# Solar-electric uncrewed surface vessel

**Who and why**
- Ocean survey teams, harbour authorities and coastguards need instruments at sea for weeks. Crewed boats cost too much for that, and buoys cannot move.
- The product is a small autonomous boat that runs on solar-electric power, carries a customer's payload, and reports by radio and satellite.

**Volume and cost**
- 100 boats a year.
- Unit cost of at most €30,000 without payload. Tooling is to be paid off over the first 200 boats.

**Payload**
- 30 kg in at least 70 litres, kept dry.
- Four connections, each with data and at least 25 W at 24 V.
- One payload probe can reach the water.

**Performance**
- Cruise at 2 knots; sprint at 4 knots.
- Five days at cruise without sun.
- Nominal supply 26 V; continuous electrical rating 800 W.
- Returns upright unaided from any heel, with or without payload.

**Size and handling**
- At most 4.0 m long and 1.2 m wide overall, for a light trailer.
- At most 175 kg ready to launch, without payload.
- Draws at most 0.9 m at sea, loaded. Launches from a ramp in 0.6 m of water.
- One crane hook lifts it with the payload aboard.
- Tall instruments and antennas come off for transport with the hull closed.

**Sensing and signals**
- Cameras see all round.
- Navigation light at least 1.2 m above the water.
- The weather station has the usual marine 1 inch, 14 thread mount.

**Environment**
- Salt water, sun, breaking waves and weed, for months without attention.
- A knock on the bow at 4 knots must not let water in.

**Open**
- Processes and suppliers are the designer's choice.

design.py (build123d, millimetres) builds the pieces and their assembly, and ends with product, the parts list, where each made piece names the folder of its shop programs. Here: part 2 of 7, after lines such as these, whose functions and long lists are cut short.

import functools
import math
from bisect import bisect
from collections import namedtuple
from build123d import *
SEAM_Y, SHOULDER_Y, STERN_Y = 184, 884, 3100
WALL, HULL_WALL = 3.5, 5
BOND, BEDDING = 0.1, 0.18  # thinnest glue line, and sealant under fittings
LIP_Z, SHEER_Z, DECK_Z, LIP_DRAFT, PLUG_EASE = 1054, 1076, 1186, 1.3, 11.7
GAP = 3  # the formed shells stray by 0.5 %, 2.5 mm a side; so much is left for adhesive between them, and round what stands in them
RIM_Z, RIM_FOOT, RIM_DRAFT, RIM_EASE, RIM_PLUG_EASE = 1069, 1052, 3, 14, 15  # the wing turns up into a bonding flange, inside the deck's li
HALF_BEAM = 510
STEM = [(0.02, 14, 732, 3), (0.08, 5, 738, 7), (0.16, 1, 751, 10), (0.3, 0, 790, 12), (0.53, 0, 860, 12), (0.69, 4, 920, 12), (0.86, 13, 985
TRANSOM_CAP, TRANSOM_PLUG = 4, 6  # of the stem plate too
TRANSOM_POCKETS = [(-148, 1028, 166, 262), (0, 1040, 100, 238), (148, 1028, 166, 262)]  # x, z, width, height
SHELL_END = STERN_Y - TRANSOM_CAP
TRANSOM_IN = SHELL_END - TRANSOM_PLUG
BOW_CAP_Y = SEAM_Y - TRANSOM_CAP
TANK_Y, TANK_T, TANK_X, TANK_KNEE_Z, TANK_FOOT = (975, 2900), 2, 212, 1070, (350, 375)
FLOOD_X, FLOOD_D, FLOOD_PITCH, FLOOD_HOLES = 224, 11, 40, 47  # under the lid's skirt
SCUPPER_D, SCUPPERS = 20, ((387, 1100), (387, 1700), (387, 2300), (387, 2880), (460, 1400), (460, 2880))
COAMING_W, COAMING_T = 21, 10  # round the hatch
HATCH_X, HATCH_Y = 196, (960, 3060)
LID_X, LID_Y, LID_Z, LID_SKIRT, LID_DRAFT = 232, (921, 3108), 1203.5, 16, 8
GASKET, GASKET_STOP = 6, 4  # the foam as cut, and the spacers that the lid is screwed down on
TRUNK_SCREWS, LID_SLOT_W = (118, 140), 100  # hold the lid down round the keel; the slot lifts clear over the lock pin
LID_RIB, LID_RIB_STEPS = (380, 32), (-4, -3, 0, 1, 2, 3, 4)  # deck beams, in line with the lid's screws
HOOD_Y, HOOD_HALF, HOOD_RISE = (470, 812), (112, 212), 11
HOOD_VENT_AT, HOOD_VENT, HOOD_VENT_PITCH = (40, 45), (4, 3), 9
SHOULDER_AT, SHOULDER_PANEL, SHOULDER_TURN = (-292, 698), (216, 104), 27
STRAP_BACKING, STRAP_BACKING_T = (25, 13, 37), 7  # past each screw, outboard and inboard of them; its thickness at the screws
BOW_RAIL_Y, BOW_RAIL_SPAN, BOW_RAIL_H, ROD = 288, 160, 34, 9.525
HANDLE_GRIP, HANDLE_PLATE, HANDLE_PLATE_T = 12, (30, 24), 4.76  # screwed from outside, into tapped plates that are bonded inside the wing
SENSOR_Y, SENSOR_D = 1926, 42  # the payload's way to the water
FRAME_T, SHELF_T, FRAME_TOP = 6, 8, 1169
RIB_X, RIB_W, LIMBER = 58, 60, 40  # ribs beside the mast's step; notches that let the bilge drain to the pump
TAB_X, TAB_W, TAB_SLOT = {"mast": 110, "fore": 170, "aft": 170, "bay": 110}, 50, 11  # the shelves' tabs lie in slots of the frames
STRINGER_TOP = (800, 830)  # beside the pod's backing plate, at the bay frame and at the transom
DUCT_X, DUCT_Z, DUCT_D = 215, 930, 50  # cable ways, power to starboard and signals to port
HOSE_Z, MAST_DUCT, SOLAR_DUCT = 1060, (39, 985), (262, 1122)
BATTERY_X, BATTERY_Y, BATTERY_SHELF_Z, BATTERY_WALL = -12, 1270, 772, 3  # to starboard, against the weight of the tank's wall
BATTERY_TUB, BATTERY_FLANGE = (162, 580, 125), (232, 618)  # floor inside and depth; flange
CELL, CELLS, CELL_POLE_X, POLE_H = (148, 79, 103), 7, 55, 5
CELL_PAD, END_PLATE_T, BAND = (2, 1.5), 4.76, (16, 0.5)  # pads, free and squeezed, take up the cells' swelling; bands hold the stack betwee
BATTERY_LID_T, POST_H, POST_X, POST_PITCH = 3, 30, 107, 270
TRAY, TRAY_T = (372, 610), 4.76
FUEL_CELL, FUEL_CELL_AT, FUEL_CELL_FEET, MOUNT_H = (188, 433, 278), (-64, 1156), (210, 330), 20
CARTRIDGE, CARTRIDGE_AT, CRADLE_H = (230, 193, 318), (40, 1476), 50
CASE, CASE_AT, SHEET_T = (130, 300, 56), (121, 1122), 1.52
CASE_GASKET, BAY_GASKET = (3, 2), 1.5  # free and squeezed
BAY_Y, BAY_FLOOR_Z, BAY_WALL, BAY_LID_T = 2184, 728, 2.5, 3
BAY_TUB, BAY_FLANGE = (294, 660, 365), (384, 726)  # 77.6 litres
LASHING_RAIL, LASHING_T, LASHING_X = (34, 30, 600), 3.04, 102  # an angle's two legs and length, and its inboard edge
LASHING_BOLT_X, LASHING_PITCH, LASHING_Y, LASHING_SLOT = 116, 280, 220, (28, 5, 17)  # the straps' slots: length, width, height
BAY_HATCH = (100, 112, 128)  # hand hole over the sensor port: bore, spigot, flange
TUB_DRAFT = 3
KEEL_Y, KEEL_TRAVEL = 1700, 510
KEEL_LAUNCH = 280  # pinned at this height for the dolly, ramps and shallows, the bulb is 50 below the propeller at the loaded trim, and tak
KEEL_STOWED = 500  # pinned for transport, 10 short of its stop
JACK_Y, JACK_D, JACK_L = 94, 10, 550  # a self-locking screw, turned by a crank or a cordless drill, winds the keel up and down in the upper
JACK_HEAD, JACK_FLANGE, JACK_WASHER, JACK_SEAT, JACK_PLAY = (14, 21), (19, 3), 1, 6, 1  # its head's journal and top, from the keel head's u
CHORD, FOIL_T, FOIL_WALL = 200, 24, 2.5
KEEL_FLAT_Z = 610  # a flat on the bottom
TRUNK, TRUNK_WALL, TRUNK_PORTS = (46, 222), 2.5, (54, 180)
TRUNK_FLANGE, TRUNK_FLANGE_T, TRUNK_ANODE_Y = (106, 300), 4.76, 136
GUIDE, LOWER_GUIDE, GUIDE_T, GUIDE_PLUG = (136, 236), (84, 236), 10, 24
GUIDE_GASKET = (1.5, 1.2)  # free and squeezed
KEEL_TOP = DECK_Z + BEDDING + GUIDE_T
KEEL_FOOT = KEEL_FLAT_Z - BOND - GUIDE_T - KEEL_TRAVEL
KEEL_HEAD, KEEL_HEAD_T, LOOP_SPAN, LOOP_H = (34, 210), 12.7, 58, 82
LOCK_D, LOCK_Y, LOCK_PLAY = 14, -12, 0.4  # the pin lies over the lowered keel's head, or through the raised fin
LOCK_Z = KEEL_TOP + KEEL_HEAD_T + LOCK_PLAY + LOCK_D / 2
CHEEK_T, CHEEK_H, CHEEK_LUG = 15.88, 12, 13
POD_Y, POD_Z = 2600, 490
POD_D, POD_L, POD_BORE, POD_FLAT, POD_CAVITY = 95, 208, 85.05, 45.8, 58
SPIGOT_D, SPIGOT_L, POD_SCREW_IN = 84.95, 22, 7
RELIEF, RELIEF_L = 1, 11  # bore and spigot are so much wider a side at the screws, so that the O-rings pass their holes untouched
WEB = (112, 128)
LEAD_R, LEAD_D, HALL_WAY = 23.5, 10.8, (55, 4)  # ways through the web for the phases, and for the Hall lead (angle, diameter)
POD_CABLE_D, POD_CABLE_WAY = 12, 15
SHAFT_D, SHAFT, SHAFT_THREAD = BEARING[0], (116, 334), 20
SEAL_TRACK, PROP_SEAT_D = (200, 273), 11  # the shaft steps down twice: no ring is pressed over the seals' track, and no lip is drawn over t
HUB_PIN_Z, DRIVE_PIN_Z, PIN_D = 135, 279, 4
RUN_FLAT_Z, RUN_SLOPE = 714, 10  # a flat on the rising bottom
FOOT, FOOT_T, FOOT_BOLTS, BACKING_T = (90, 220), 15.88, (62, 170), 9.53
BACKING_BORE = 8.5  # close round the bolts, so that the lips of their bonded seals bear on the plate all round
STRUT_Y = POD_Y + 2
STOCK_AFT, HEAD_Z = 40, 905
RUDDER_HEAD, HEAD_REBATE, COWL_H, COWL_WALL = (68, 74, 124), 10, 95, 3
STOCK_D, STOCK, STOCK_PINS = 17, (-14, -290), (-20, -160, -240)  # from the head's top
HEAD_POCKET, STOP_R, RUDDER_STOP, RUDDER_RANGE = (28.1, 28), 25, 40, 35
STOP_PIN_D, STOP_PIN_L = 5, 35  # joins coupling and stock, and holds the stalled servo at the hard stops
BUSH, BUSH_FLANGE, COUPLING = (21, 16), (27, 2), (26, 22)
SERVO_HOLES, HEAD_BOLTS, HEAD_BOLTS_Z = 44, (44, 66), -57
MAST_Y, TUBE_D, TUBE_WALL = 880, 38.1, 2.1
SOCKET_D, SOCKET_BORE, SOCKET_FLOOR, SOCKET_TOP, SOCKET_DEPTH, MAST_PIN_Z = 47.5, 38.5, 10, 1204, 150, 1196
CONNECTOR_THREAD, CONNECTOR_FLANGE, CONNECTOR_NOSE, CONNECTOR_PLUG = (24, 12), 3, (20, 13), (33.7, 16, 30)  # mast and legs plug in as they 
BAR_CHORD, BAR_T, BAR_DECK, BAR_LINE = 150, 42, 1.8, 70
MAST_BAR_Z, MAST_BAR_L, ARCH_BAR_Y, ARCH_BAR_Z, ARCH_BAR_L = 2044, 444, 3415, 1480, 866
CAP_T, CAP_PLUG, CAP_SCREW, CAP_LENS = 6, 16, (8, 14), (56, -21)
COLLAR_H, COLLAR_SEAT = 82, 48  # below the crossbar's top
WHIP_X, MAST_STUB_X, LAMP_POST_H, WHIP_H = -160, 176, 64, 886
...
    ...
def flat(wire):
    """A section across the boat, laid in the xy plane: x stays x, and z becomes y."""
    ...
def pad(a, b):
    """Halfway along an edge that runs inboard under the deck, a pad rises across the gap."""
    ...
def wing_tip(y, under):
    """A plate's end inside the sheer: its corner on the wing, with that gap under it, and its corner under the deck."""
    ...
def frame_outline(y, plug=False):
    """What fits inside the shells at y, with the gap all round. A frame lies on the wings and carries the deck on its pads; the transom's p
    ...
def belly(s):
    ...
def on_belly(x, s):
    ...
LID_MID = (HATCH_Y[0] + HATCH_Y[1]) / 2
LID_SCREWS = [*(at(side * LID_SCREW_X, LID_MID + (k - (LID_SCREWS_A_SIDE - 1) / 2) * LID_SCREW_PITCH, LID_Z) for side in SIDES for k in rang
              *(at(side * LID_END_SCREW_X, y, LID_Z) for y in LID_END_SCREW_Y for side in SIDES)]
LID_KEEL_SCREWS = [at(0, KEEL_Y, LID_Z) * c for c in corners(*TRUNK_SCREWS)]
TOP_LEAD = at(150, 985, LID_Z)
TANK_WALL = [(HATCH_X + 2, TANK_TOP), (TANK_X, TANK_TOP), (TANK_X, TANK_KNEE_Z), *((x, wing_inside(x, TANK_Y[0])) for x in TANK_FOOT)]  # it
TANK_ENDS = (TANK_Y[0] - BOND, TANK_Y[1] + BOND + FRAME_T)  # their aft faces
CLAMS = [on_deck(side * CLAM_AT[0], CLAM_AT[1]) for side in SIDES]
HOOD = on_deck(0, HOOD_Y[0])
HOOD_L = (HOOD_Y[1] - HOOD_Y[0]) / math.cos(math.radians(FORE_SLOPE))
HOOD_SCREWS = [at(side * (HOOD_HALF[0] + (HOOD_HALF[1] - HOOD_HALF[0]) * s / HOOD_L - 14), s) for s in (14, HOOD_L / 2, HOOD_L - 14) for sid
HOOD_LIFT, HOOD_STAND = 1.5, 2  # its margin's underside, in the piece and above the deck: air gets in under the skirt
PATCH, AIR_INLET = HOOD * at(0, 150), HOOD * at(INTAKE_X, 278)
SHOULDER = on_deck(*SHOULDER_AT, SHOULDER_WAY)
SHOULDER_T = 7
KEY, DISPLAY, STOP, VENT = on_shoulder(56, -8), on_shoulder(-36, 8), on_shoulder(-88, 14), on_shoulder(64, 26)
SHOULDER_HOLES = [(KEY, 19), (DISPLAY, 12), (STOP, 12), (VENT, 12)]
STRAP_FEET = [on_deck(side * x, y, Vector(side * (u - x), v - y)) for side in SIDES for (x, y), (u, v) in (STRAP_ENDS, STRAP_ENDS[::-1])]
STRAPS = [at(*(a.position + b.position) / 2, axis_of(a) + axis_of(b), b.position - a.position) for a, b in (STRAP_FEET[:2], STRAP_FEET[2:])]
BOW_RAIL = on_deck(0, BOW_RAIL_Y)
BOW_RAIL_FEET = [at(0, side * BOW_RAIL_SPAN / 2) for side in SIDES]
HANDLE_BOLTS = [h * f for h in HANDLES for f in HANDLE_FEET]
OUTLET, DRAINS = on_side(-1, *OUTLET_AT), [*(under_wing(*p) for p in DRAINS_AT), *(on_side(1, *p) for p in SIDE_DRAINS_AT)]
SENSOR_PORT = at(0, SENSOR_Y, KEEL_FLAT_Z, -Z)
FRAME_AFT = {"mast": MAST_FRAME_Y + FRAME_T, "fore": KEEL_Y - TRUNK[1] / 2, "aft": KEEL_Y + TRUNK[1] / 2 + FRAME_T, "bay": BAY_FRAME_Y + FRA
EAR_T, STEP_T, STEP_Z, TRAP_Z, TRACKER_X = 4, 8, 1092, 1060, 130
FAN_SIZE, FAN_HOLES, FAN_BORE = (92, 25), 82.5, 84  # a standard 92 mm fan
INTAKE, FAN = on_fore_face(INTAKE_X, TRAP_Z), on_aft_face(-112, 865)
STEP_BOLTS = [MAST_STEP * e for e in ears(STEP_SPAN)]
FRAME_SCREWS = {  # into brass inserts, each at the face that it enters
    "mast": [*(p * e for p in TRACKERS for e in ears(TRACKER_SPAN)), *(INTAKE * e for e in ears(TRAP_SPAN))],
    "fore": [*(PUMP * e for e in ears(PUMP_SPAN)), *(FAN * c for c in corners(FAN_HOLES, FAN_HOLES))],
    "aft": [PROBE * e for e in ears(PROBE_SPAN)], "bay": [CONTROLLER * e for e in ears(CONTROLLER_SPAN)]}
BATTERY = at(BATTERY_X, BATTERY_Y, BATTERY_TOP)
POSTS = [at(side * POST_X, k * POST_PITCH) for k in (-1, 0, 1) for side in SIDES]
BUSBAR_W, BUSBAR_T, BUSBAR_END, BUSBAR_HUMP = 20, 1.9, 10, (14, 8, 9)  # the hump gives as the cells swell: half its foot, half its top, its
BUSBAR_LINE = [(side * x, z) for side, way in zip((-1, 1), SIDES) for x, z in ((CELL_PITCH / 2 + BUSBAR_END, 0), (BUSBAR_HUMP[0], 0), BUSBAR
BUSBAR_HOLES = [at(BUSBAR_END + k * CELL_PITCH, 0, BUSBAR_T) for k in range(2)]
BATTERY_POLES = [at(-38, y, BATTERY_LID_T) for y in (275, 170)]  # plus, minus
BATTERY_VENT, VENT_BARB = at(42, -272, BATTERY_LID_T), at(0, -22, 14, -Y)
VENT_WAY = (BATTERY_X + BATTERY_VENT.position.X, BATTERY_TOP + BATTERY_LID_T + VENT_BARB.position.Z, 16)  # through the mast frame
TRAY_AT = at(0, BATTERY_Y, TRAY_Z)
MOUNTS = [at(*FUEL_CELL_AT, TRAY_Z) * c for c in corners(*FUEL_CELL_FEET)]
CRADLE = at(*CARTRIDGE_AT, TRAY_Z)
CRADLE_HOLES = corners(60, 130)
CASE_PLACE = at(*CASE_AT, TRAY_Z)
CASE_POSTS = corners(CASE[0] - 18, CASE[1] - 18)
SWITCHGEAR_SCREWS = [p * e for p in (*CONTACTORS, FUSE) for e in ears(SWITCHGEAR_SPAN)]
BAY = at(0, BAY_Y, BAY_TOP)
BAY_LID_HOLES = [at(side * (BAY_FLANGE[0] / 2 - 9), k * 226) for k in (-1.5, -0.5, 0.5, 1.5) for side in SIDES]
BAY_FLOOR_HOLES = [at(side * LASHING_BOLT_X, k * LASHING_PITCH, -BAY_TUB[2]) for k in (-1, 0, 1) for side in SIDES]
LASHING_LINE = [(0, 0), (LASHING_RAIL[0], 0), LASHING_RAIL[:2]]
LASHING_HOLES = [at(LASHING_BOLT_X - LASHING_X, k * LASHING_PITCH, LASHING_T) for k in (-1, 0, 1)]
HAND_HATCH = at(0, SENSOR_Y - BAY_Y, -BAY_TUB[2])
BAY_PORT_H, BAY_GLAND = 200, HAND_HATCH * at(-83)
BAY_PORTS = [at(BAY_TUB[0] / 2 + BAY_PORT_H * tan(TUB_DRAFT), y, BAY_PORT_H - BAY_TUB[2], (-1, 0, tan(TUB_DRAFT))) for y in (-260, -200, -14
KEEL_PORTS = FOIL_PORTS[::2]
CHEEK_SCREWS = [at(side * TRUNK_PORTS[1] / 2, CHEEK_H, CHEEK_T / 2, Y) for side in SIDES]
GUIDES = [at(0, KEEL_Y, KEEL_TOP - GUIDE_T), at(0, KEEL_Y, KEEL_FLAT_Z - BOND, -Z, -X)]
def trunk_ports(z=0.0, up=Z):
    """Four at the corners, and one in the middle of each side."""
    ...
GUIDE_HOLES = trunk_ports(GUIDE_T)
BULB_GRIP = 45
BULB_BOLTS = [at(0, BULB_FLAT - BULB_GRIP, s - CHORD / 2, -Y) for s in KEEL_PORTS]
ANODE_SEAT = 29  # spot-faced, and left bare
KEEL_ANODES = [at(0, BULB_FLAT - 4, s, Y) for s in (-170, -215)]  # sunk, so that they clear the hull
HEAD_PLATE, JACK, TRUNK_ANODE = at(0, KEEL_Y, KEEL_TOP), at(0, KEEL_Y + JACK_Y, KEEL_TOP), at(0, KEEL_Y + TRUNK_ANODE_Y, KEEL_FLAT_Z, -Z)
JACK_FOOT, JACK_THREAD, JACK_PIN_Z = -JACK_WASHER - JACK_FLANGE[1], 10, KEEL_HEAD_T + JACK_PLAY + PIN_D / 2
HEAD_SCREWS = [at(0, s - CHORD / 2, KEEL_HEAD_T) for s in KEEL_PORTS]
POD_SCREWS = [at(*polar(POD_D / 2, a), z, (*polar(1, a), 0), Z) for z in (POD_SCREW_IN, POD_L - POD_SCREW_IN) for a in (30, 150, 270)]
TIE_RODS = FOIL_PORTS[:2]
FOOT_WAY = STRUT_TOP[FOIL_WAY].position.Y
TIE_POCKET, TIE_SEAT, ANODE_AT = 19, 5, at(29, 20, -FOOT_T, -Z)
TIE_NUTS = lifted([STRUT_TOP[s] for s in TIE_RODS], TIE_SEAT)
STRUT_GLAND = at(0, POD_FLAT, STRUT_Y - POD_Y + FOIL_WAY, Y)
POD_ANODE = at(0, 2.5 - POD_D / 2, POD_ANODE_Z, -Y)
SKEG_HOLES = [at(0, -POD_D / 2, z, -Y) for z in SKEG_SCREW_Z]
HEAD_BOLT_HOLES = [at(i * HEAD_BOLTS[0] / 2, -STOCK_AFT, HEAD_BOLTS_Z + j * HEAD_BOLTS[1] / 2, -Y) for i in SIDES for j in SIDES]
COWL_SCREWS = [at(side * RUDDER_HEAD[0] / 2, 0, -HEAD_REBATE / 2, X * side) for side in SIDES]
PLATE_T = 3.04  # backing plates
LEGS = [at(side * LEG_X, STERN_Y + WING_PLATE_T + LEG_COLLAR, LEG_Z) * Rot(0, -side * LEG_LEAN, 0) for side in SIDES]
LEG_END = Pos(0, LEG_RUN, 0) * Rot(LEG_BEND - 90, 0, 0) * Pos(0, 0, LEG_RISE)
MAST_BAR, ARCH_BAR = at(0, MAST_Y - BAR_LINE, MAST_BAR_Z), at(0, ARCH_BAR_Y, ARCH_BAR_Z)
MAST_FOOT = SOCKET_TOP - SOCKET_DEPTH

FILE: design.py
LIDAR_LEAD_Z, MAST_LOOM_Y = LIDAR_Z - 42, 8.5  # the loom passes ahead of the mast's bolt
LEG_TOP = ARCH_BAR.inverse() * LEGS[0] * LEG_END  # the port leg's end, seen from the arch's crossbar
LEG_MOUTH = (LEG_TOP * Pos(0, 0, 12)).position
SEAT_DROP = 56  # the collars' screw heads, below the crossbar's top
COLLAR_SCREWS = [Pos(0, BAR_LINE) * c for c in corners(26, 43, -SEAT_DROP, -Z)]
LEG_HEAD_SCREWS = [at(LEG_MOUTH.X + x, LEG_MOUTH.Y + y, -SEAT_DROP, -Z) for x, y in (polar(30, 24), polar(30, 114), polar(30, 204))]
ARCH_SCREWS = [at(side * p.position.X, p.position.Y, -SEAT_DROP, -Z) for side in SIDES for p in LEG_HEAD_SCREWS]
DOME = at(0, DOME_Y, DOME_Z)
DOME_SCREWS = [at(*polar(48, a), 8) for a in (30, 150, 270)]
DOME_ARM_SCREWS = [at(side * 17, 56, -SEAT_DROP, -Z) for side in SIDES]
DOME_LEAD_Z = -21
LAMP, WHIP, MAST_STUB = (at(x, BAR_LINE) for x in (0, WHIP_X, MAST_STUB_X))
LAMP_FEET = [at(0, side * LAMP_SCREW_Y) for side in SIDES]
LAMP_POST, LAMP_CROSS_Z = (16.5, 30), -LAMP_SPIGOT[1] / 2  # half axes; the screw that sets the lamp's heading, below the post's top
IRIDIUM, GNSS, RATCHET, ARCH_STUB, PUCK = (at(k * ARCH_PITCH, ARCH_LINE) for k in (-3, -1, 1, 2, 3))
WEATHER_GLAND = at(*WEATHER_GLAND_AT)
RATCHET_HOLES, RATCHET_H = corners(64, 40), 100
CAP_ENDS = [bar * Pos(side * length / 2, 0, 0) for side in SIDES for bar, length in ((MAST_BAR, MAST_BAR_L), (ARCH_BAR, ARCH_BAR_L))]
CAP_SCREWS = [end * on_belly(-side * CAP_SCREW[0], CAP_SCREW[1]) for end, side in zip(CAP_ENDS, (1, 1, -1, -1))]
CAP_CAMERAS = [end * at(side * CAP_T, *CAP_LENS, X * side) for end, side in zip(CAP_ENDS, (1, 1, -1, -1))]


def seen_from(place, places):
    return [place.inverse() * p for p in places]


def into_belly(places):
    return [at(p.position.X, p.position.Y, belly(p.position.Y), -Z) for p in places]


# ---------------------------------------------------------------- drilled holes, each list in its piece's own coordinates
HULL_HOLES = [*plain([below(p, 0) for p in HANDLE_BOLTS], 6.6, 7), *plain([OUTLET], 25, 7), *plain(DRAINS, 12.5, 7), *plain([under_wing(*p) for p in SCUPPERS], SCUPPER_D, 7), *plain([SENSOR_PORT], SENSOR_D + 1, 7),
              *plain([GUIDES[1] * c for c in trunk_ports(-BOND)], 6.6, 7), *plain([FOOT_PLACE * c for c in corners(*FOOT_BOLTS, up=-Z)], 9, 7),
              *plain([FOOT_PLACE * at(0, FOOT_WAY, up=-Z)], POD_CABLE_WAY, 7), *plain([TRUNK_ANODE], 6.6, 7)]
HANDLE_PLATE_HOLES = tapped([at(z=HANDLE_PLATE_T)], 6, 7)
DECK_HOLES = [*plain([at(0, MAST_Y, DECK_Z)], 48, 6), *plain([*CLAMS, PATCH], 10, 6),
              *plain([at(FLOOD_X, sum(TANK_Y) / 2 + (k - (FLOOD_HOLES - 1) / 2) * FLOOD_PITCH, DECK_Z) for k in range(FLOOD_HOLES)], FLOOD_D, 9),
              *plain([AIR_INLET], 25, 6), *plain([HOOD * p for p in HOOD_SCREWS], 7, 6), *plain(STRAP_FEET, 5.5, 6), *plain([BOW_RAIL * p for p in BOW_RAIL_FEET], 8.5, 6),
              *(Bore(place, d + 1, 6) for place, d in SHOULDER_HOLES)]
LID_HOLES = [*plain(LID_SCREWS, 6.6, 6), *plain(LID_KEEL_SCREWS, 4.5, 6), *plain([TOP_LEAD], 12, 6)]
HOOD_VENTS = [Pos(side * HOOD_VENT_AT[0], HOOD_VENT_AT[1], HOOD_LIFT + WALL + HOOD_RISE) * p for side in SIDES for p in GridLocations(HOOD_VENT_PITCH, HOOD_VENT_PITCH, *HOOD_VENT)]
HOOD_HOLES = plain(lifted(HOOD_SCREWS, HOOD_LIFT + WALL), 5.5, 6) + plain(HOOD_VENTS, 6, HOOD_RISE + 5)
BATTERY_TUB_HOLES = plain(POSTS, 6.6, 5)
BAY_HOLES = [*plain(BAY_LID_HOLES, 7, 5), *plain(BAY_FLOOR_HOLES, 6.6, 5), *plain([*BAY_PORTS, BAY_GLAND], 16.5, 5)]
FIN_L = KEEL_TOP - KEEL_FOOT
FIN_HOLES = [*tapped([at(0, s, z, up) for s in KEEL_PORTS for z, up in ((0, -Z), (FIN_L, Z))], 8, 28),
             *plain([at(FOIL_T / 2, CHORD / 2 + LOCK_Y, LOCK_Z - KEEL_FOOT - raised, X) for raised in (KEEL_LAUNCH, KEEL_STOWED)], LOCK_D + 2, FOIL_T + 2)]
TRUNK_FOOT = KEEL_FLAT_Z + HULL_WALL + GUIDE_GASKET[1]
TRUNK_L = KEEL_TOP - GUIDE_T - GUIDE_GASKET[1] - TRUNK_FOOT
TRUNK_HOLES = tapped(trunk_ports(0, -Z) + trunk_ports(TRUNK_L), 6, 22)
GUIDE_PLUG_SIZE = (TRUNK[0] - 2 * TRUNK_WALL - 0.4, TRUNK[1] - 2 * TRUNK_WALL - 0.4)
GUIDE_SINKS = plain(GUIDE_HOLES, 6.6, GUIDE_T, sink=13.5)
GUIDE_POCKETS = [*plain(corners(*TRUNK_SCREWS, GUIDE_T), 5, 8.5, flat=True), *plain([at(0, JACK_Y, GUIDE_T)], JACK_FLANGE[0] + 1, -JACK_FOOT, flat=True),  # its floor stops the keel screw's flange
                 *plain([at(0, JACK_Y, GUIDE_T)], 14, JACK_SEAT, flat=True)]  # room for the weld under the flange
GUIDE_NUT = tapped([at(0, JACK_Y, GUIDE_T - JACK_SEAT)], JACK_D, GUIDE_T + GUIDE_PLUG - JACK_SEAT + 3)
FLUSH_HOLES = plain([at(side * 13, 65, GUIDE_T) for side in SIDES], 7, GUIDE_T + GUIDE_PLUG + 1)  # join the trunk's water to the sea, and so to its anode
FLANGE_HOLES = tapped([at(0, TRUNK_ANODE_Y, TRUNK_FLANGE_T)], 6, 7)
JACK_HOLES = [*tapped([at(z=JACK_FOOT, up=-Z)], JACK_D, JACK_THREAD), *plain([at(JACK_HEAD[0] / 2, 0, JACK_PIN_Z, X)], PIN_D, JACK_HEAD[0] + 2)]
CHEEK_HOLES = [*plain(CHEEK_SCREWS, 6.6, CHEEK_H + 2, sink=13.5), *plain([at(LOCK_Y, LOCK_Z - KEEL_TOP, CHEEK_T)], LOCK_D + 0.3, CHEEK_T + 2)]
BULB_HOLES, BULB_POCKETS = plain(BULB_BOLTS, 9, BULB_GRIP + 2), plain(lifted(BULB_BOLTS, KEEL_FOOT - BULB_GRIP), 15, KEEL_FOOT - BULB_GRIP, flat=True)
BULB_SEATS, BULB_ANODE_HOLES = plain(lifted(KEEL_ANODES, 4), ANODE_SEAT, 4, flat=True), tapped(KEEL_ANODES, 6, 8)
HEAD_PLATE_HOLES = [*plain(HEAD_SCREWS, 9, KEEL_HEAD_T + 2, sink=18), *plain([at(0, side * LOOP_SPAN / 2, KEEL_HEAD_T) for side in SIDES], 9.6, KEEL_HEAD_T + 2),
                    *plain([at(0, JACK_Y, KEEL_HEAD_T)], JACK_HEAD[0] + 0.5, KEEL_HEAD_T + 2)]
TIE_HOLES = [at(0, POD_FLAT, STRUT_Y - POD_Y + s, Y) for s in TIE_RODS]
TIE_THREAD = 10  # blind, short of the cable room
POD_SEAT_HOLES = [*tapped(TIE_HOLES, 6, TIE_THREAD), *tapped([STRUT_GLAND], 16, 21, 1.5), *tapped([POD_ANODE], 6, 8), *tapped(SKEG_HOLES, 6, 11)]
POD_ANODE_SEAT = plain(lifted([POD_ANODE], 2.5), ANODE_SEAT, 2.5, flat=True)
POD_HOLES = [*plain(POD_SCREWS, 4.5, 6, sink=9), *(Bore(at(*polar(LEAD_R, a), WEB[1]), d, WEB[1] - WEB[0] + 2) for a, d in ((90, LEAD_D), HALL_WAY))]
NOSE_HOLES, TAIL_HOLES = (tapped(lifted(places, (SPIGOT_D - POD_D) / 2 + RELIEF), 4, 13.5) for places in (POD_SCREWS[:3], POD_SCREWS[3:]))
SHAFT_HOLES = [Bore(at(d / 2, 0, z, X), PIN_D, d + 2, ream=True) for d, z in ((SHAFT_D, HUB_PIN_Z), (PROP_SEAT_D, DRIVE_PIN_Z))]
HUB_NECK = 26
HUB_HOLES = plain([at(HUB_NECK / 2, 0, HUB_PIN_Z, X)], PIN_D, HUB_NECK + 2, ream=True)
FOOT_RING = (22, 1.5)  # seat of the O-ring round the cable
FOOT_POCKETS = [*plain(lifted(TIE_NUTS, FOOT_T), TIE_POCKET, FOOT_T, flat=True), *plain([at(0, FOOT_WAY)], *FOOT_RING, flat=True)]
FOOT_HOLES = [*tapped(corners(*FOOT_BOLTS), 8, FOOT_T + 3), *plain(TIE_NUTS, 6.6, FOOT_T), *plain([at(0, FOOT_WAY)], POD_CABLE_WAY, FOOT_T + 1), *tapped([ANODE_AT], 6, FOOT_T + 3)]
BACKING_HOLES = [*plain(corners(*FOOT_BOLTS, BACKING_T), BACKING_BORE, BACKING_T + 2), *tapped([at(0, FOOT_WAY, BACKING_T)], 20, 13, 1.5)]
RUDDER_HEAD_HOLES = [*tapped(HEAD_BOLT_HOLES, 6, 20), *tapped(lifted(COWL_SCREWS, -COWL_WALL - BOND), 4, 11),
                     *plain([at(0, RUDDER_HEAD[1] - STOCK_AFT, 1.5 - HEAD_POCKET[1], Y)], 4, 11),  # drains the pocket
                     *plain([at(0, RUDDER_HEAD[1] - STOCK_AFT, BUSH[1] + 3 - RUDDER_HEAD[2], Y)], 6, 26)]  # flushes the bore between the bushes
SERVO_SCREW_HOLES = tapped(corners(SERVO_HOLES, SERVO_HOLES), 4, 13)
STOCK_HOLES = [*plain([at(0, STOCK_D / 2, STOCK_PINS[0], Y)], STOP_PIN_D, STOCK_D + 2, ream=True), *plain([at(STOCK_D / 2, 0, z, X) for z in STOCK_PINS[1:]], PIN_D, STOCK_D + 2, ream=True)]
COUPLING_Z = BUSH_FLANGE[1] - HEAD_POCKET[1]
COUPLING_HOLES = plain([at(0, COUPLING[0] / 2, STOCK_PINS[0] - COUPLING_Z, Y)], STOP_PIN_D, COUPLING[0] + 2, ream=True)
MAST_L = MAST_BAR_Z - COLLAR_SEAT - MAST_FOOT
MAST_HOLES = [*plain([at(TUBE_D / 2, 0, MAST_PIN_Z - MAST_FOOT, X)], 6.4, TUBE_D + 2), *plain([at(0, -TUBE_D / 2, LIDAR_LEAD_Z - MAST_FOOT, -Y)], 12, 5),
              *plain([at(0, -TUBE_D / 2, 5, -Y)], 6, 5)]  # the last drains the tube
MAST_SEAT, SOCKET_DRAIN = at(z=MAST_FOOT - DECK_Z), at(0, -SOCKET_D / 2, MAST_FOOT + 4.2 - DECK_Z, -Y)  # in the socket
SOCKET_HOLES = [*plain([at(SOCKET_D / 2, 0, MAST_PIN_Z - DECK_Z, X)], 6.4, SOCKET_D + 2), *tapped([below(MAST_SEAT, SOCKET_FLOOR)], CONNECTOR_THREAD[0], SOCKET_FLOOR + 3, 1.5), *tapped([SOCKET_DRAIN], 8, 7, 1)]
SPIGOT_STUD = 30  # M24 x 1.5
LEG_GLAND, SPIGOT_END = at(z=-SPIGOT_STUD, up=-Z), at(z=LEG_COLLAR + LEG_SPIGOT[1])  # in the spigot
SPIGOT_HOLES = [*plain([at(LEG_SPIGOT[0] / 2, 0, LEG_COLLAR + LEG_PIN, X)], 6.4, LEG_SPIGOT[0] + 2), *tapped([LEG_GLAND], 16, 11, 1.5), *tapped([SPIGOT_END], CONNECTOR_THREAD[0], CONNECTOR_THREAD[1] + 3, 1.5)]
LEG_HOLES = plain([at(TUBE_D / 2, LEG_PIN, 0, X)], 6.4, TUBE_D + 2)
WING_PLATE_HOLES = tapped([at(*WING_SOCKET, WING_PLATE_T)], 16, 8, 1.5)
TRAY_HOLES = [*plain([Pos(BATTERY_X, 0) * p for p in POSTS], 6.6, TRAY_T + 2, sink=13.5), *plain(seen_from(TRAY_AT, MOUNTS), 6.6, 7), *tapped(seen_from(TRAY_AT, [*SWITCHGEAR_SCREWS, *(CRADLE * p for p in CRADLE_HOLES), *(CASE_PLACE * p for p in CASE_POSTS)]), 4, 7)]


def bar_holes(length, studs, screws, ways):
    """The antennas' studs go into rivet nuts, the collars' screws into the belly."""
    return [*plain(studs, 16, 6), *tapped(into_belly(screws), 4, 7), *plain(into_belly(ways), 20, 8),
            *plain([on_belly(side * (length / 2 - CAP_SCREW[0]), CAP_SCREW[1]) for side in SIDES], 3.2, 4)]


MAST_STUDS, ARCH_STUDS = [WHIP, MAST_STUB], [IRIDIUM, GNSS, ARCH_STUB, PUCK, WEATHER_GLAND]
MAST_BAR_HOLES = [*bar_holes(MAST_BAR_L, MAST_STUDS, COLLAR_SCREWS, [LAMP]), *plain([LAMP], 10, 5), *plain([LAMP * p for p in LAMP_FEET], 6, 5)]
ARCH_BAR_HOLES = [*bar_holes(ARCH_BAR_L, ARCH_STUDS, ARCH_SCREWS + DOME_ARM_SCREWS, [at(side * LEG_MOUTH.X, LEG_MOUTH.Y + 2) for side in SIDES]),
                  *plain([RATCHET * p for p in RATCHET_HOLES], 6, 5), *plain([at(0, 2, DOME_LEAD_Z, -Y)], 8, 10)]


# ---------------------------------------------------------------- pieces: shells
def keel_slot():
    return rounded(GUIDE_PLUG_SIZE[0] + 1, GUIDE_PLUG_SIZE[1] + 1, 5, KEEL_Y)


def hatch(margin=0.0):
    return rounded(2 * (HATCH_X + margin), HATCH_Y[1] - HATCH_Y[0] + 2 * margin, 10 + margin / 2, LID_MID)


def make_hull():
    with BuildPart() as hull:
        add(hull_body())
        add(hull_body(HULL_WALL, 10), mode=Mode.SUBTRACT)
        extrude(Pos(0, 0, KEEL_FLAT_Z - 1) * keel_slot(), amount=HULL_WALL + 2, mode=Mode.SUBTRACT)
        add(cutters(HULL_HOLES, 6), mode=Mode.SUBTRACT)
    return hull.part


def both_sides(port):
    with BuildPart() as pair:
        add(port)
        mirror(about=Plane.YZ)
    return pair.part


def seam_section(y):
    """Fills the gap between the hull's flange and the deck's lip, and runs on over the flange's edge: 20 mm wide on the hull, 27 on the deck."""
    hull, edge, deck = hull_half(y), inset(hull_half, y, HULL_WALL)[-1], inset(deck_half, y, WALL, soft=PLUG_EASE)
    heel, edge = bend(*hull[6:9]).trim(0.5, 1), Vector(edge.X, y, RIM_Z)
    return Wire([heel, *(Edge.make_line(a, b) for a, b in ((hull[8], hull[9]), (hull[9], edge), (edge, deck[4]))), bend(*deck[4:7]), Edge.make_line(deck[6], deck[7]), Edge.make_line(deck[7], heel.start_point())])


def make_sheer_adhesive():
    fore = Solid.make_loft([seam_section(y) for y in (SEAM_Y, *FORE_STATIONS)])
    return both_sides(fore.fuse(Solid.extrude(Face(seam_section(SHOULDER_Y)), Y * (SHELL_END - SHOULDER_Y))))


def make_deck():
    with BuildPart() as deck:
        add(deck_body())
        add(deck_body(WALL, 10), mode=Mode.SUBTRACT)
        extrude(Pos(0, 0, DECK_Z + 1) * hatch(), amount=-WALL - 2, mode=Mode.SUBTRACT)
        add(cutters(DECK_HOLES), mode=Mode.SUBTRACT)
    return deck.part


def hatch_frame(thickness, holes):
    with BuildSketch() as shape:
        add(hatch(COAMING_W))
        add(hatch(), mode=Mode.SUBTRACT)
    return flat_piece(shape.sketch, thickness, round_holes(LID_SCREWS, holes))


def make_coaming():
    return hatch_frame(COAMING_T, 7)


def nose_line(half, z, nose_y, nose_z, radius):
    """A line round the bow, from the seam on one side over the rounded stem to the seam on the other."""
    aft, nose = Vector(0, BOW_CAP_Y, z), Vector(0, nose_y, nose_z)
    way = (aft - nose).normalized()
    lean = math.atan2(half - radius, (aft - nose).length - radius)
    touch = [nose + way * radius * (1 - math.sin(lean)) + X * side * radius * math.cos(lean) for side in SIDES]
    ends = [aft + X * side * half for side in SIDES]
    return Wire([Edge.make_line(ends[0], touch[0]), Edge.make_three_point_arc(touch[0], nose, touch[1]), Edge.make_line(touch[1], ends[1]), Edge.make_line(*ends[::-1])])


def make_bow_cap():
    """A crushable polyurethane bumper. The stem plate behind it keeps the sea out."""
    hull, deck = hull_half(SEAM_Y), deck_half(SEAM_Y)
    seam = Wire([bend(*hull[:3]), Edge.make_line(hull[2], hull[4])])
    shares = [STEM[0][0] + (1 - STEM[0][0]) * k / 24 for k in range(25)]
    lines = [nose_line(p.X, p.Z, *fair(STEM, share)) for share, p in ((share, seam.position_at(share)) for share in shares)]
    top, sheer = STEM[-1][1] + 4, deck[-1].X
    with BuildPart() as cap:
        add(Solid.make_loft(lines))
        add(Solid.make_loft([lines[-1], nose_line(hull[6].X, LIP_Z, top, LIP_Z, 12)], ruled=True))
        add(Solid.make_loft([nose_line(sheer, LIP_Z, top - 3, LIP_Z, 16), nose_line(sheer - 0.3, deck[6].Z, top - 1, SHEER_Z - 13, 15.5), nose_line(sheer - 3.1, SHEER_Z - 1.7, top + 1.5, SHEER_Z - 6, 13.5),
                             nose_line(deck[4].X, deck[4].Z, top + 6, SHEER_Z - 3, 9.5), nose_line(deck[2].X, deck[2].Z, top + 13, SHEER_Z - 2, 4)], ruled=True))  # the lip and crown run on
    return cap.part


def lid_body(wall=0.0, past=0.0):
    less = wall * tan(45 - LID_DRAFT / 2)
    top = mound(rounded(2 * (LID_X - less), LID_Y[1] - LID_Y[0] - 2 * less, 9 - less, sum(LID_Y) / 2), LID_DRAFT, LID_SKIRT - wall + past, 6 - wall)
    return Pos(0, 0, LID_Z - wall) * top


def lid_slot(margin=0.0):
    return rounded(LID_SLOT_W + 2 * margin, KEEL_HEAD[1] + 6 + 2 * margin, 4 + margin, KEEL_Y)


def make_lid():
    with BuildPart() as lid:
        add(lid_body())
        add(lid_body(WALL, 5), mode=Mode.SUBTRACT)
        extrude(Pos(0, 0, LID_Z + 1) * lid_slot(), amount=-WALL - 2, mode=Mode.SUBTRACT)
        add(cutters(LID_HOLES), mode=Mode.SUBTRACT)
    return lid.part


def make_lid_rib():
    """Hangs from its top edge."""
    half, depth = LID_RIB[0] / 2, LID_RIB[1]
    return flat_piece(outline([(-half, 0), (-half, -depth / 2), (60 - half, -depth), (half - 60, -depth), (half, -depth / 2), (half, 0)]), FRAME_T)

def make_lid_knob():
    with BuildPart() as knob:
        revolve(section((0, 0), (11, 0), (11, 3), (14, 6), (14, 12), (0, 12)), Axis.Z)
        fillet(knob.faces().sort_by(Axis.Z)[-1].edges(), 5)
    return knob.part


def make_tank_wall():
    """With a flange for glue under the deck, which is clamped through the hatch, and one on the wing. Its knee gives, and takes up what the shells stray."""
    with BuildPart() as wall:
        extrude(strip_section(TANK_WALL, TANK_T), amount=TANK_Y[1] - TANK_Y[0], dir=Y)
    return wall.part


def tank_end(y):
    """Stands on the wing outside the tank's wall, with the gap under the deck and round its tip."""
    deck, (low, high) = inset(deck_half, y, WALL + GAP), wing_tip(y, BOND)
    top = [(p.X, p.Z) for p in (low, high, *pad(high, deck[3]), deck[3], deck[1])]
    return flat_piece(outline([(TANK_X - 10, deck[0].Z), (TANK_X - 10, TANK_KNEE_Z - 6), (TANK_FOOT[0], wing_inside(TANK_FOOT[0], y)), *top]), FRAME_T)


def make_tank_end_adhesive():
    """Seals that gap."""
    y = TANK_ENDS[1]
    deck, hull = inset(deck_half, y, WALL, soft=PLUG_EASE), inset(hull_half, y, HULL_WALL, heel=RIM_PLUG_EASE)
    heel = [bend(*hull[6:9]).position_at(k / 4) for k in range(5)]
    room = [wing_tip(y, 0)[0], *heel, Vector(hull[9].X, y, RIM_Z), *deck[4:0:-1]]
    with BuildPart() as bead:
        extrude(outline([*((p.X, p.Z) for p in room), (TANK_X - 10, deck[0].Z), (TANK_X - 10, deck[0].Z - 2 * GAP)]), amount=FRAME_T)
        add(tank_end(y), mode=Mode.SUBTRACT)
    return bead.part


def make_handle_plate():
    return flat_piece(rounded(*HANDLE_PLATE, 4), HANDLE_PLATE_T, bores=HANDLE_PLATE_HOLES)


@functools.cache
def make_port_strap_backing():
    """Bonded under the deck from one of the strap's screws to the other, and out to the sheer."""
    (past, outboard, inboard), feet = STRAP_BACKING, seen_from(STRAPS[0], STRAP_FEET[:2])
    end = feet[1].position
    with BuildPart() as backing:
        extrude(at(up=end.cross(Y)) * Pos(0, 0, -WALL - STRAP_BACKING_T - 1) * rounded(2 * (end.X + past), outboard + inboard, 12, (inboard - outboard) / 2), amount=20)
        add(STRAPS[0].inverse() * foredeck_body(WALL + 1.3 * BOND, 5), mode=Mode.INTERSECT)
        add(cutters([*plain(feet, 5.5, 20), *plain(lifted([below(p, WALL + STRAP_BACKING_T) for p in feet], 5), 18, 5, flat=True)]), mode=Mode.SUBTRACT)
    return backing.part


def make_starboard_strap_backing():
    with BuildPart() as backing:
        add(mirror(make_port_strap_backing(), Plane.XZ, mode=Mode.PRIVATE))
    return backing.part


def make_fore_tank_end():
    return tank_end(TANK_ENDS[0])


def make_aft_tank_end():
    return tank_end(TANK_ENDS[1])


def make_lid_gasket():
    return hatch_frame(GASKET, 10)


def make_trunk_gasket():
    with BuildSketch() as shape:
        add(rounded(*GUIDE, 10, KEEL_Y))
        add(lid_slot(), mode=Mode.SUBTRACT)
    return flat_piece(shape.sketch, GASKET, round_holes(LID_KEEL_SCREWS, 7))


def trunk_end_gasket(face, holes=()):
    with BuildSketch() as shape:
        add(face)
        add(rounded(GUIDE_PLUG_SIZE[0] + 0.4, GUIDE_PLUG_SIZE[1] + 0.4, 3), mode=Mode.SUBTRACT)
    return flat_piece(shape.sketch, GUIDE_GASKET[0], round_holes([*GUIDE_HOLES, *holes], 6.4))


def make_guide_gasket():
    return trunk_end_gasket(rounded(TRUNK_PORTS[0] + 16, TRUNK[1] + 4, 6))


def make_flange_gasket():
    """Bonded on both faces: it seals 30 mm wide, and shears as hull and trunk grow by different amounts."""
    return trunk_end_gasket(rounded(*TRUNK_FLANGE, 16), [at(0, TRUNK_ANODE_Y)])


def hood_outline(less, radius):
    flare = (HOOD_HALF[1] - HOOD_HALF[0]) / HOOD_L
    fore, aft = (half + way * less * flare - less * math.hypot(1, flare) for half, way in zip(HOOD_HALF, SIDES))
    return outline([(-fore, less), (fore, less), (aft, HOOD_L - less), (-aft, HOOD_L - less)], radius)


def hood_body(wall=0.0, past=0.0):
    """A flat margin for the screws, and a low swelling over the satellite antenna."""
    less, top = wall * tan(40), HOOD_LIFT + WALL
    margin = Pos(0, 0, top - wall) * mound(hood_outline(less, 12 - less), 10, 7 + past, 5 - wall)
    less = wall * tan(7.5)
    swelling = Pos(0, 0, top + HOOD_RISE - wall) * mound(hood_outline(66 + less, 24 - less), 75, HOOD_RISE + 0.5, 40 - wall)
    return margin.fuse(swelling)


def make_hood():
    with BuildPart() as hood:
        add(hood_body())
        add(hood_body(WALL, 2), mode=Mode.SUBTRACT)
        split(bisect_by=Plane.XY.offset(0.6))
        add(cutters(HOOD_HOLES), mode=Mode.SUBTRACT)
    return hood.part


def make_shoulder_panel():
    with BuildPart() as panel:
        with BuildSketch(Plane.XY.offset(-30)):
            RectangleRounded(*SHOULDER_PANEL, 26)
        extrude(amount=50)
        add(SHOULDER.inverse() * foredeck_body(-SHOULDER_T), mode=Mode.INTERSECT)
        add(SHOULDER.inverse() * foredeck_body(-1.3 * BOND, 5), mode=Mode.SUBTRACT)
        key, display, stop, vent = seen_from(SHOULDER, lifted([KEY, DISPLAY, STOP, VENT], SHOULDER_T + 2))
        for place, face in ((key, rounded(40, 40, 19)), (display, rounded(80, 62, 6)), (stop, rounded(19, 19, 9)), (vent, rounded(19, 19, 9))):
            extrude(place * face, amount=-SHOULDER_T)  # flat seats
        add(cutters([Bore(p, d + 0.3, 12) for p, (_, d) in zip((key, display, stop, vent), SHOULDER_HOLES)]), mode=Mode.SUBTRACT)
    return panel.part


def make_cable_clam():
    with BuildPart() as clam:
        with BuildSketch(Plane.XZ):
            with BuildLine():
                Polyline((0, 17), (0, 0), (27, 0), (27, 2))
                Bezier((27, 2), (22, 10), (12, 17), (0, 17))
            make_face()
        revolve(axis=Axis.Z)
        with Locations((0, 14, 0)):
            Box(8, 40, 10, align=MIN, mode=Mode.SUBTRACT)  # way for the panel's lead, potted
    return clam.part


def hoop(span, height, radius):
    """A rod bent to a U, standing in the yz plane."""
    with BuildPart() as rod:
        with BuildLine(Plane.YZ) as path:
            Line((-span / 2, 0), (-span / 2, height - radius))
            if span > 2 * radius:
                RadiusArc((-span / 2, height - radius), (radius - span / 2, height), radius)
                Line((radius - span / 2, height), (span / 2 - radius, height))
                RadiusArc((span / 2 - radius, height), (span / 2, height - radius), radius)
            else:
                ThreePointArc((-span / 2, height - radius), (0, height), (span / 2, height - radius))
            Line((span / 2, height - radius), (span / 2, 0))
        with BuildSketch():
            with Locations((0, -span / 2)):
                Circle(ROD / 2)
        sweep(path=path.line)
    return rod.part


BOW_RAIL_R, RAIL_FOOT = 14.3, (28, 4, 18)  # bend; foot's diameter, thickness and stud


def make_bow_rail():
    return hoop(BOW_RAIL_SPAN, BOW_RAIL_H, BOW_RAIL_R)


def make_rail_foot():
    d, t, stud = RAIL_FOOT
    with BuildPart() as foot:
        revolve(section((0, -stud), (3.2, -stud), (4, 0.8 - stud), (4, -2.5), (3.1, -2.5), (3.1, 0), (d / 2, 0), (d / 2, t - 2), (d / 2 - 2, t), (0, t)), Axis.Z)  # M8 stud
    return foot.part


def flat_piece(face, thickness, holes=(), bores=()):
    """A plate with round cut-outs, each (x, y, diameter), and drilled holes."""
    with BuildPart() as plate:
        with BuildSketch():
            add(face)
            for x, y, d in holes:
                with Locations((x, y)):
                    Circle(d / 2, mode=Mode.SUBTRACT)
        extrude(amount=thickness)
        if bores:
            add(cutters(bores), mode=Mode.SUBTRACT)
    return plate.part


def round_holes(places, d):
    return [(p.position.X, p.position.Y, d) for p in places]


def make_rail_backing():
    return flat_piece(rounded(30, BOW_RAIL_SPAN + 26, 8), PLATE_T, round_holes(BOW_RAIL_FEET, 8.5))


# ---------------------------------------------------------------- pieces: frames
def frame(name, holes, limbers, windows, shelves):
    y = FRAME_AFT[name]
    with BuildSketch() as shape:
        add(frame_outline(y - FRAME_T if name == "mast" else y))
        if name != "mast":
            with Locations((0, FRAME_TOP + 50)):
                Rectangle(2 * HALF_BEAM, 100, mode=Mode.SUBTRACT)
            (x, z), fall = TANK_WALL[3], (TANK_KNEE_Z - TANK_WALL[3][1]) / (TANK_FOOT[0] - TANK_X)
            slope = [(u, z - BOND + (x - u) * fall) for u in (TANK_X - GAP, x + 40)]
            add(outline([(TANK_X - GAP, LID_Z), *slope, (HALF_BEAM + 20, DUCT_Z), (HALF_BEAM + 20, LID_Z)], 5), mode=Mode.SUBTRACT)  # the tank's wall lies on this slope
        floor = max(KEEL_FLAT_Z, RUN_FLAT_Z + (y - FOOT_PLACE.position.Y) * tan(RUN_SLOPE)) + HULL_WALL + 1
        with Locations((0, floor)):
            Rectangle(2 * HALF_BEAM, 50, align=(Align.CENTER, Align.MAX), mode=Mode.SUBTRACT)  # clear of the bottom's flats
            if name in ("fore", "aft"):
                Rectangle(TRUNK_FLANGE[0] + LIMBER / 2, 2 * (TRUNK_FLANGE_T + 6), mode=Mode.SUBTRACT)  # and of the trunk's flange and its weld
        for x, z, w, h in windows:
            with Locations((x, z)):
                RectangleRounded(w, h, 25, mode=Mode.SUBTRACT)
        with Locations(*[(side * TAB_X[name], top - SHELF_T - BOND + TAB_SLOT / 2) for side in SIDES for top in shelves]):
            SlotOverall(TAB_W + TAB_SLOT, TAB_SLOT, mode=Mode.SUBTRACT)
    return flat_piece(shape.sketch, FRAME_T, [*holes, *((x, z, LIMBER) for x, z in limbers), *round_holes(FRAME_SCREWS[name], 5)])


DUCTS = [(side * DUCT_X, DUCT_Z, DUCT_D) for side in SIDES]
TRUNK_LIMBERS, WING_WINDOW = [(side * (TRUNK_FLANGE[0] + LIMBER / 2) / 2, TRUNK_FOOT + 6) for side in SIDES], (-320, 1076, 110, 64)
BILGE_WINDOWS = [(side * 238, 840, 66, 84) for side in SIDES]
HAND_HOLE = (-124, 1037, 112, 200)  # to the trap and the switches under the foredeck


def make_mast_frame():
    return frame("mast", [(*MAST_DUCT, 32), (-DUCT_X, HOSE_Z, 40), *((side * SOLAR_DUCT[0], SOLAR_DUCT[1], 24) for side in SIDES), VENT_WAY, *round_holes(STEP_BOLTS, 4.5)],
                 [(0, 620)], [HAND_HOLE, (0, 700, 150, 70), (0, 885, 90, 130), *((side * 120, 850, 84, 110) for side in SIDES), *((side * 335, 1072, 100, 56) for side in SIDES)], [BATTERY_SHELF_Z])


def make_mast_rib():
    """Carries the step's load up to the deck and down to the battery shelf. x runs forward from the frame."""
    foot, top = BATTERY_SHELF_Z - 30, DECK_Z - WALL - BOND
    return flat_piece(outline([(0, foot), (15, foot), (RIB_W, STEP_Z - 120), (RIB_W, top), (0, top)]), FRAME_T)


def make_fore_trunk_frame():
    return frame("fore", [*DUCTS, (-DUCT_X, HOSE_Z, 56), *round_holes([FAN], FAN_BORE)], TRUNK_LIMBERS, [(112, 968, 130, 336), (-110, 1036, 126, 200), (112, 705, 130, 76), WING_WINDOW, *BILGE_WINDOWS], [BATTERY_SHELF_Z])


def make_aft_trunk_frame():
    return frame("aft", DUCTS, TRUNK_LIMBERS, [*((side * 112, 948, 130, 376) for side in SIDES), WING_WINDOW, *BILGE_WINDOWS], [BAY_FLOOR_Z])


def make_bay_frame():
    return frame("bay", DUCTS, [(0, 692), *((side * 74, 690) for side in SIDES)], [(-20, 1066, 380, 140), (118, 870, 110, 190), (-140, 820, 150, 100), WING_WINDOW], [BAY_FLOOR_Z])


def make_pod_stringer():
    """Carries the pod's backing plate into the bay frame and the transom. x runs aft, y is the height."""
    fore, aft = FRAME_AFT["bay"] + BOND, TRANSOM_IN - BOND
    stations = [fore + (aft - fore) * k / 10 for k in range(11)]
    run = [RUN_FLAT_Z + (y - FOOT_PLACE.position.Y) * tan(RUN_SLOPE) + HULL_WALL / math.cos(math.radians(RUN_SLOPE)) for y in stations]
    foot = [(y, max(z, bottom_inside(FOOT[0] / 2 + FRAME_T, y) + BOND) + BOND) for y, z in zip(stations, run)]
    return flat_piece(outline([*foot, (aft, STRINGER_TOP[1]), (fore, STRINGER_TOP[0])]), FRAME_T)


def end_outline(y):
    """The outside of hull and deck at their open end."""
    return flat(ring([*hull_half(y)[:6], *deck_half(y)[:0:-1]], (1, 4, 8, 11)))


def make_stem_plate():
    """The collision bulkhead. A knock on the bow presses its cap onto the edges of hull and deck, which are bonded round its plug."""
    hull, crown = inset(hull_half, SEAM_Y, HULL_WALL + GAP), inset(deck_half, SEAM_Y, WALL + GAP)[0]
    with BuildPart() as plate:
        extrude(end_outline(SEAM_Y), amount=TRANSOM_CAP - BOND)
        extrude(flat(ring([*hull[:4], Vector(hull[3].X, SEAM_Y, crown.Z)], (1,))), amount=TRANSOM_CAP + TRANSOM_PLUG)
    return plate.part


def transom_holes():
    return [*((side * x, z, 6.6) for side in SIDES for x, z in WING_SCREWS), *((side * LEG_X, LEG_Z, 24.5) for side in SIDES), *((side * WING_SOCKET[0], WING_SOCKET[1], 20) for side in SIDES),
            *((p.position.X, p.position.Z + HEAD_Z, 6.6) for p in HEAD_BOLT_HOLES)]


def make_transom():
    with BuildPart() as transom:
        extrude(end_outline(SHELL_END), amount=TRANSOM_CAP - BOND)
        extrude(frame_outline(SHELL_END, plug=True), amount=TRANSOM_CAP + TRANSOM_PLUG)  # adhesive fills the gap round the plug; the cap is bonded on the shells' ends, and faired to them
        for x, z, w, h in TRANSOM_POCKETS:
            extrude(Pos(x, z, TRANSOM_CAP) * rounded(w, h, 25), amount=TRANSOM_PLUG, mode=Mode.SUBTRACT)
        add(cutters([Bore(at(x, z), d, 1) for x, z, d in transom_holes()], 12), mode=Mode.SUBTRACT)
    return transom.part


def shelf_edge(frames, top):
    fore, aft = FRAME_AFT[frames[0]], FRAME_AFT[frames[1]] - FRAME_T
    return [(breadth(y, top - SHELF_T, HULL_WALL) - GAP, y) for y in (fore + (aft - fore) * k / 12 for k in range(13))]


def shelf_adhesive(frames, top):
    edge, wires = shelf_edge(frames, top), []
    for z in (top - SHELF_T, top):
        inner, outer = [(x, y, z) for x, y in edge], [(breadth(y, z, HULL_WALL), y, z) for _, y in edge[::-1]]
        wires.append(Wire([Edge.make_spline(inner), Edge.make_line(inner[-1], outer[0]), Edge.make_spline(outer), Edge.make_line(outer[-1], inner[0])]))
    return both_sides(Solid.make_loft(wires, ruled=True))


def make_shelf_adhesive():
    return shelf_adhesive(("mast", "fore"), BATTERY_SHELF_Z)


def make_floor_adhesive():
    return shelf_adhesive(("aft", "bay"), BAY_FLOOR_Z)


def shelf(frames, top, windows, holes):
    """A level panel. Its tabs set the frames' spacing and its own height; adhesive fills the gap between its long edges and the hull."""
    edge = shelf_edge(frames, top)
    fore, aft = edge[0][1], edge[-1][1]
    with BuildSketch() as shape:
        with BuildLine():
            for side in SIDES:
                Spline(*[(side * x, y) for x, y in edge])
            for x, y in (edge[0], edge[-1]):
                Line((x, y), (-x, y))
        make_face()
        with Locations(*[(side * TAB_X[name], y) for side in SIDES for name, y in zip(frames, (fore, aft))]):
            Rectangle(TAB_W, 2 * FRAME_T)
            with GridLocations(TAB_W + TAB_SLOT, 1, 2, 1):
                Circle(TAB_SLOT / 2, mode=Mode.SUBTRACT)  # room for the cutter
        for window in windows:
            add(window, mode=Mode.SUBTRACT)
    return flat_piece(shape.sketch, SHELF_T, round_holes(holes, 7))


def make_battery_shelf():
    w, l, depth = BATTERY_TUB
    grown = 2 * (depth * tan(TUB_DRAFT) + BATTERY_WALL + 6)
    between_posts = [Pos(BATTERY_X + side * (POST_X + 26 + across / 2), 0) * rounded(across, 180, 20, BATTERY_Y + k * POST_PITCH / 2) for k, widths in ((-1, (76, 56)), (1, (130, 106))) for side, across in zip(SIDES, widths)]
    return shelf(("mast", "fore"), BATTERY_SHELF_Z, [Pos(BATTERY_X, 0) * rounded(w + grown, l + grown - 6, 20, BATTERY_Y), *between_posts], [BATTERY * p for p in POSTS])


def make_bay_floor():
    return shelf(("aft", "bay"), BAY_FLOOR_Z, [rounded(200, 150, 40, SENSOR_Y), rounded(450, 136, 40, BAY_Y - 92), rounded(390, 200, 40, BAY_Y + 130), rounded(180, 70, 30, BAY_Y + 306)], [BAY * p for p in BAY_FLOOR_HOLES])


def tub_body(size, flange, wall, plate):
    """A drafted tub that hangs from a plate: its room, or its outside if it is grown by wall."""
    w, l, depth = size
    more = wall * tan(45 - TUB_DRAFT / 2)
    with BuildPart() as body:
        add(Pos(0, 0, -depth - wall) * Rot(0, 180, 0) * mound(rounded(w + 2 * more, l + 2 * more, 10 + more), TUB_DRAFT, depth + 1, 5 + wall))
        with Locations((0, 0, -wall)):
            Box(*flange, plate, align=MIN)
        fillet([e for e in body.edges() if abs(e.center().Z + wall) < 0.01 and abs(e.center().X) < flange[0] / 2 - 1 and abs(e.center().Y) < flange[1] / 2 - 1], 6 - wall)
    return body.part


def tub(size, flange, wall, holes):
    with BuildPart() as shell:
        add(tub_body(size, flange, wall, wall + 1))
        add(tub_body(size, (flange[0] + 20, flange[1] + 20), 0, 10), mode=Mode.SUBTRACT)
        add(cutters(holes), mode=Mode.SUBTRACT)
    return shell.part


def make_battery_case():
    return tub(BATTERY_TUB, BATTERY_FLANGE, BATTERY_WALL, BATTERY_TUB_HOLES)


def make_battery_lid():
    return flat_piece(rounded(*BATTERY_FLANGE, 6), BATTERY_LID_T, round_holes(POSTS, 6.6) + round_holes([*BATTERY_POLES, BATTERY_VENT], 12))


def make_cell_pad():
    return flat_piece(rounded(CELL[0] - 6, CELL[2] - 6, 3), CELL_PAD[0])


def make_end_plate():
    return flat_piece(rounded(CELL[0], CELL[2] - 12, 3), END_PLATE_T)


def make_busbar():
    with BuildPart() as bar:
        extrude(strip_section(BUSBAR_LINE, BUSBAR_T), amount=BUSBAR_W / 2, both=True)
        add(cutters(plain(BUSBAR_HOLES, 6.6, BUSBAR_T)), mode=Mode.SUBTRACT)
    return bar.part


def bay_hand_hole():
    return HAND_HATCH * Face(Wire.make_circle(BAY_HATCH[1] / 2 + 0.75))


def make_payload_bay():
    with BuildPart() as bay:
        add(tub(BAY_TUB, BAY_FLANGE, BAY_WALL, BAY_HOLES))
        extrude(bay_hand_hole(), amount=2 * BAY_WALL, both=True, mode=Mode.SUBTRACT)
    return bay.part


def make_lashing_rail():
    """The payload stands on two of these and is strapped to them. They are screwed through the tub into the bay floor, so that tub and lid carry none of its weight in a roll."""
    length, width, high = LASHING_SLOT
    with BuildPart() as rail:
        extrude(strip_section(LASHING_LINE, LASHING_T), amount=LASHING_RAIL[2] / 2, both=True)
        add(cutters(plain(LASHING_HOLES, 6.6, LASHING_T)), mode=Mode.SUBTRACT)
        with BuildSketch(Plane.YZ.offset(LASHING_RAIL[0])):
            with Locations(*[(side * LASHING_Y, high) for side in SIDES]):
                SlotOverall(length + width, width)
        extrude(amount=-LASHING_T, mode=Mode.SUBTRACT)
    return rail.part


def make_bay_gasket():
    with BuildSketch() as shape:
        add(rounded(*BAY_FLANGE, 6))
        add(rounded(*(size + 2 * (BAY_TUB[2] * tan(TUB_DRAFT) + 6) for size in BAY_TUB[:2]), 30), mode=Mode.SUBTRACT)
    return flat_piece(shape.sketch, BAY_GASKET, round_holes(BAY_LID_HOLES, 10))


def make_bay_lid():
    return flat_piece(rounded(*BAY_FLANGE, 6), BAY_LID_T, round_holes(BAY_LID_HOLES, 6))


TRAY_WINDOWS = [*(((-38, FUEL_CELL_AT[1] + side * 78), (120, 130)) for side in SIDES), ((CASE_AT[0] - 10, CASE_AT[1] - 5), (110, 230)),
                ((CARTRIDGE_AT[0] + 15, CARTRIDGE_AT[1]), (140, 88)), ((-45, 1356), (120, 70))]  # the first two pass the fuel cell's cooling air
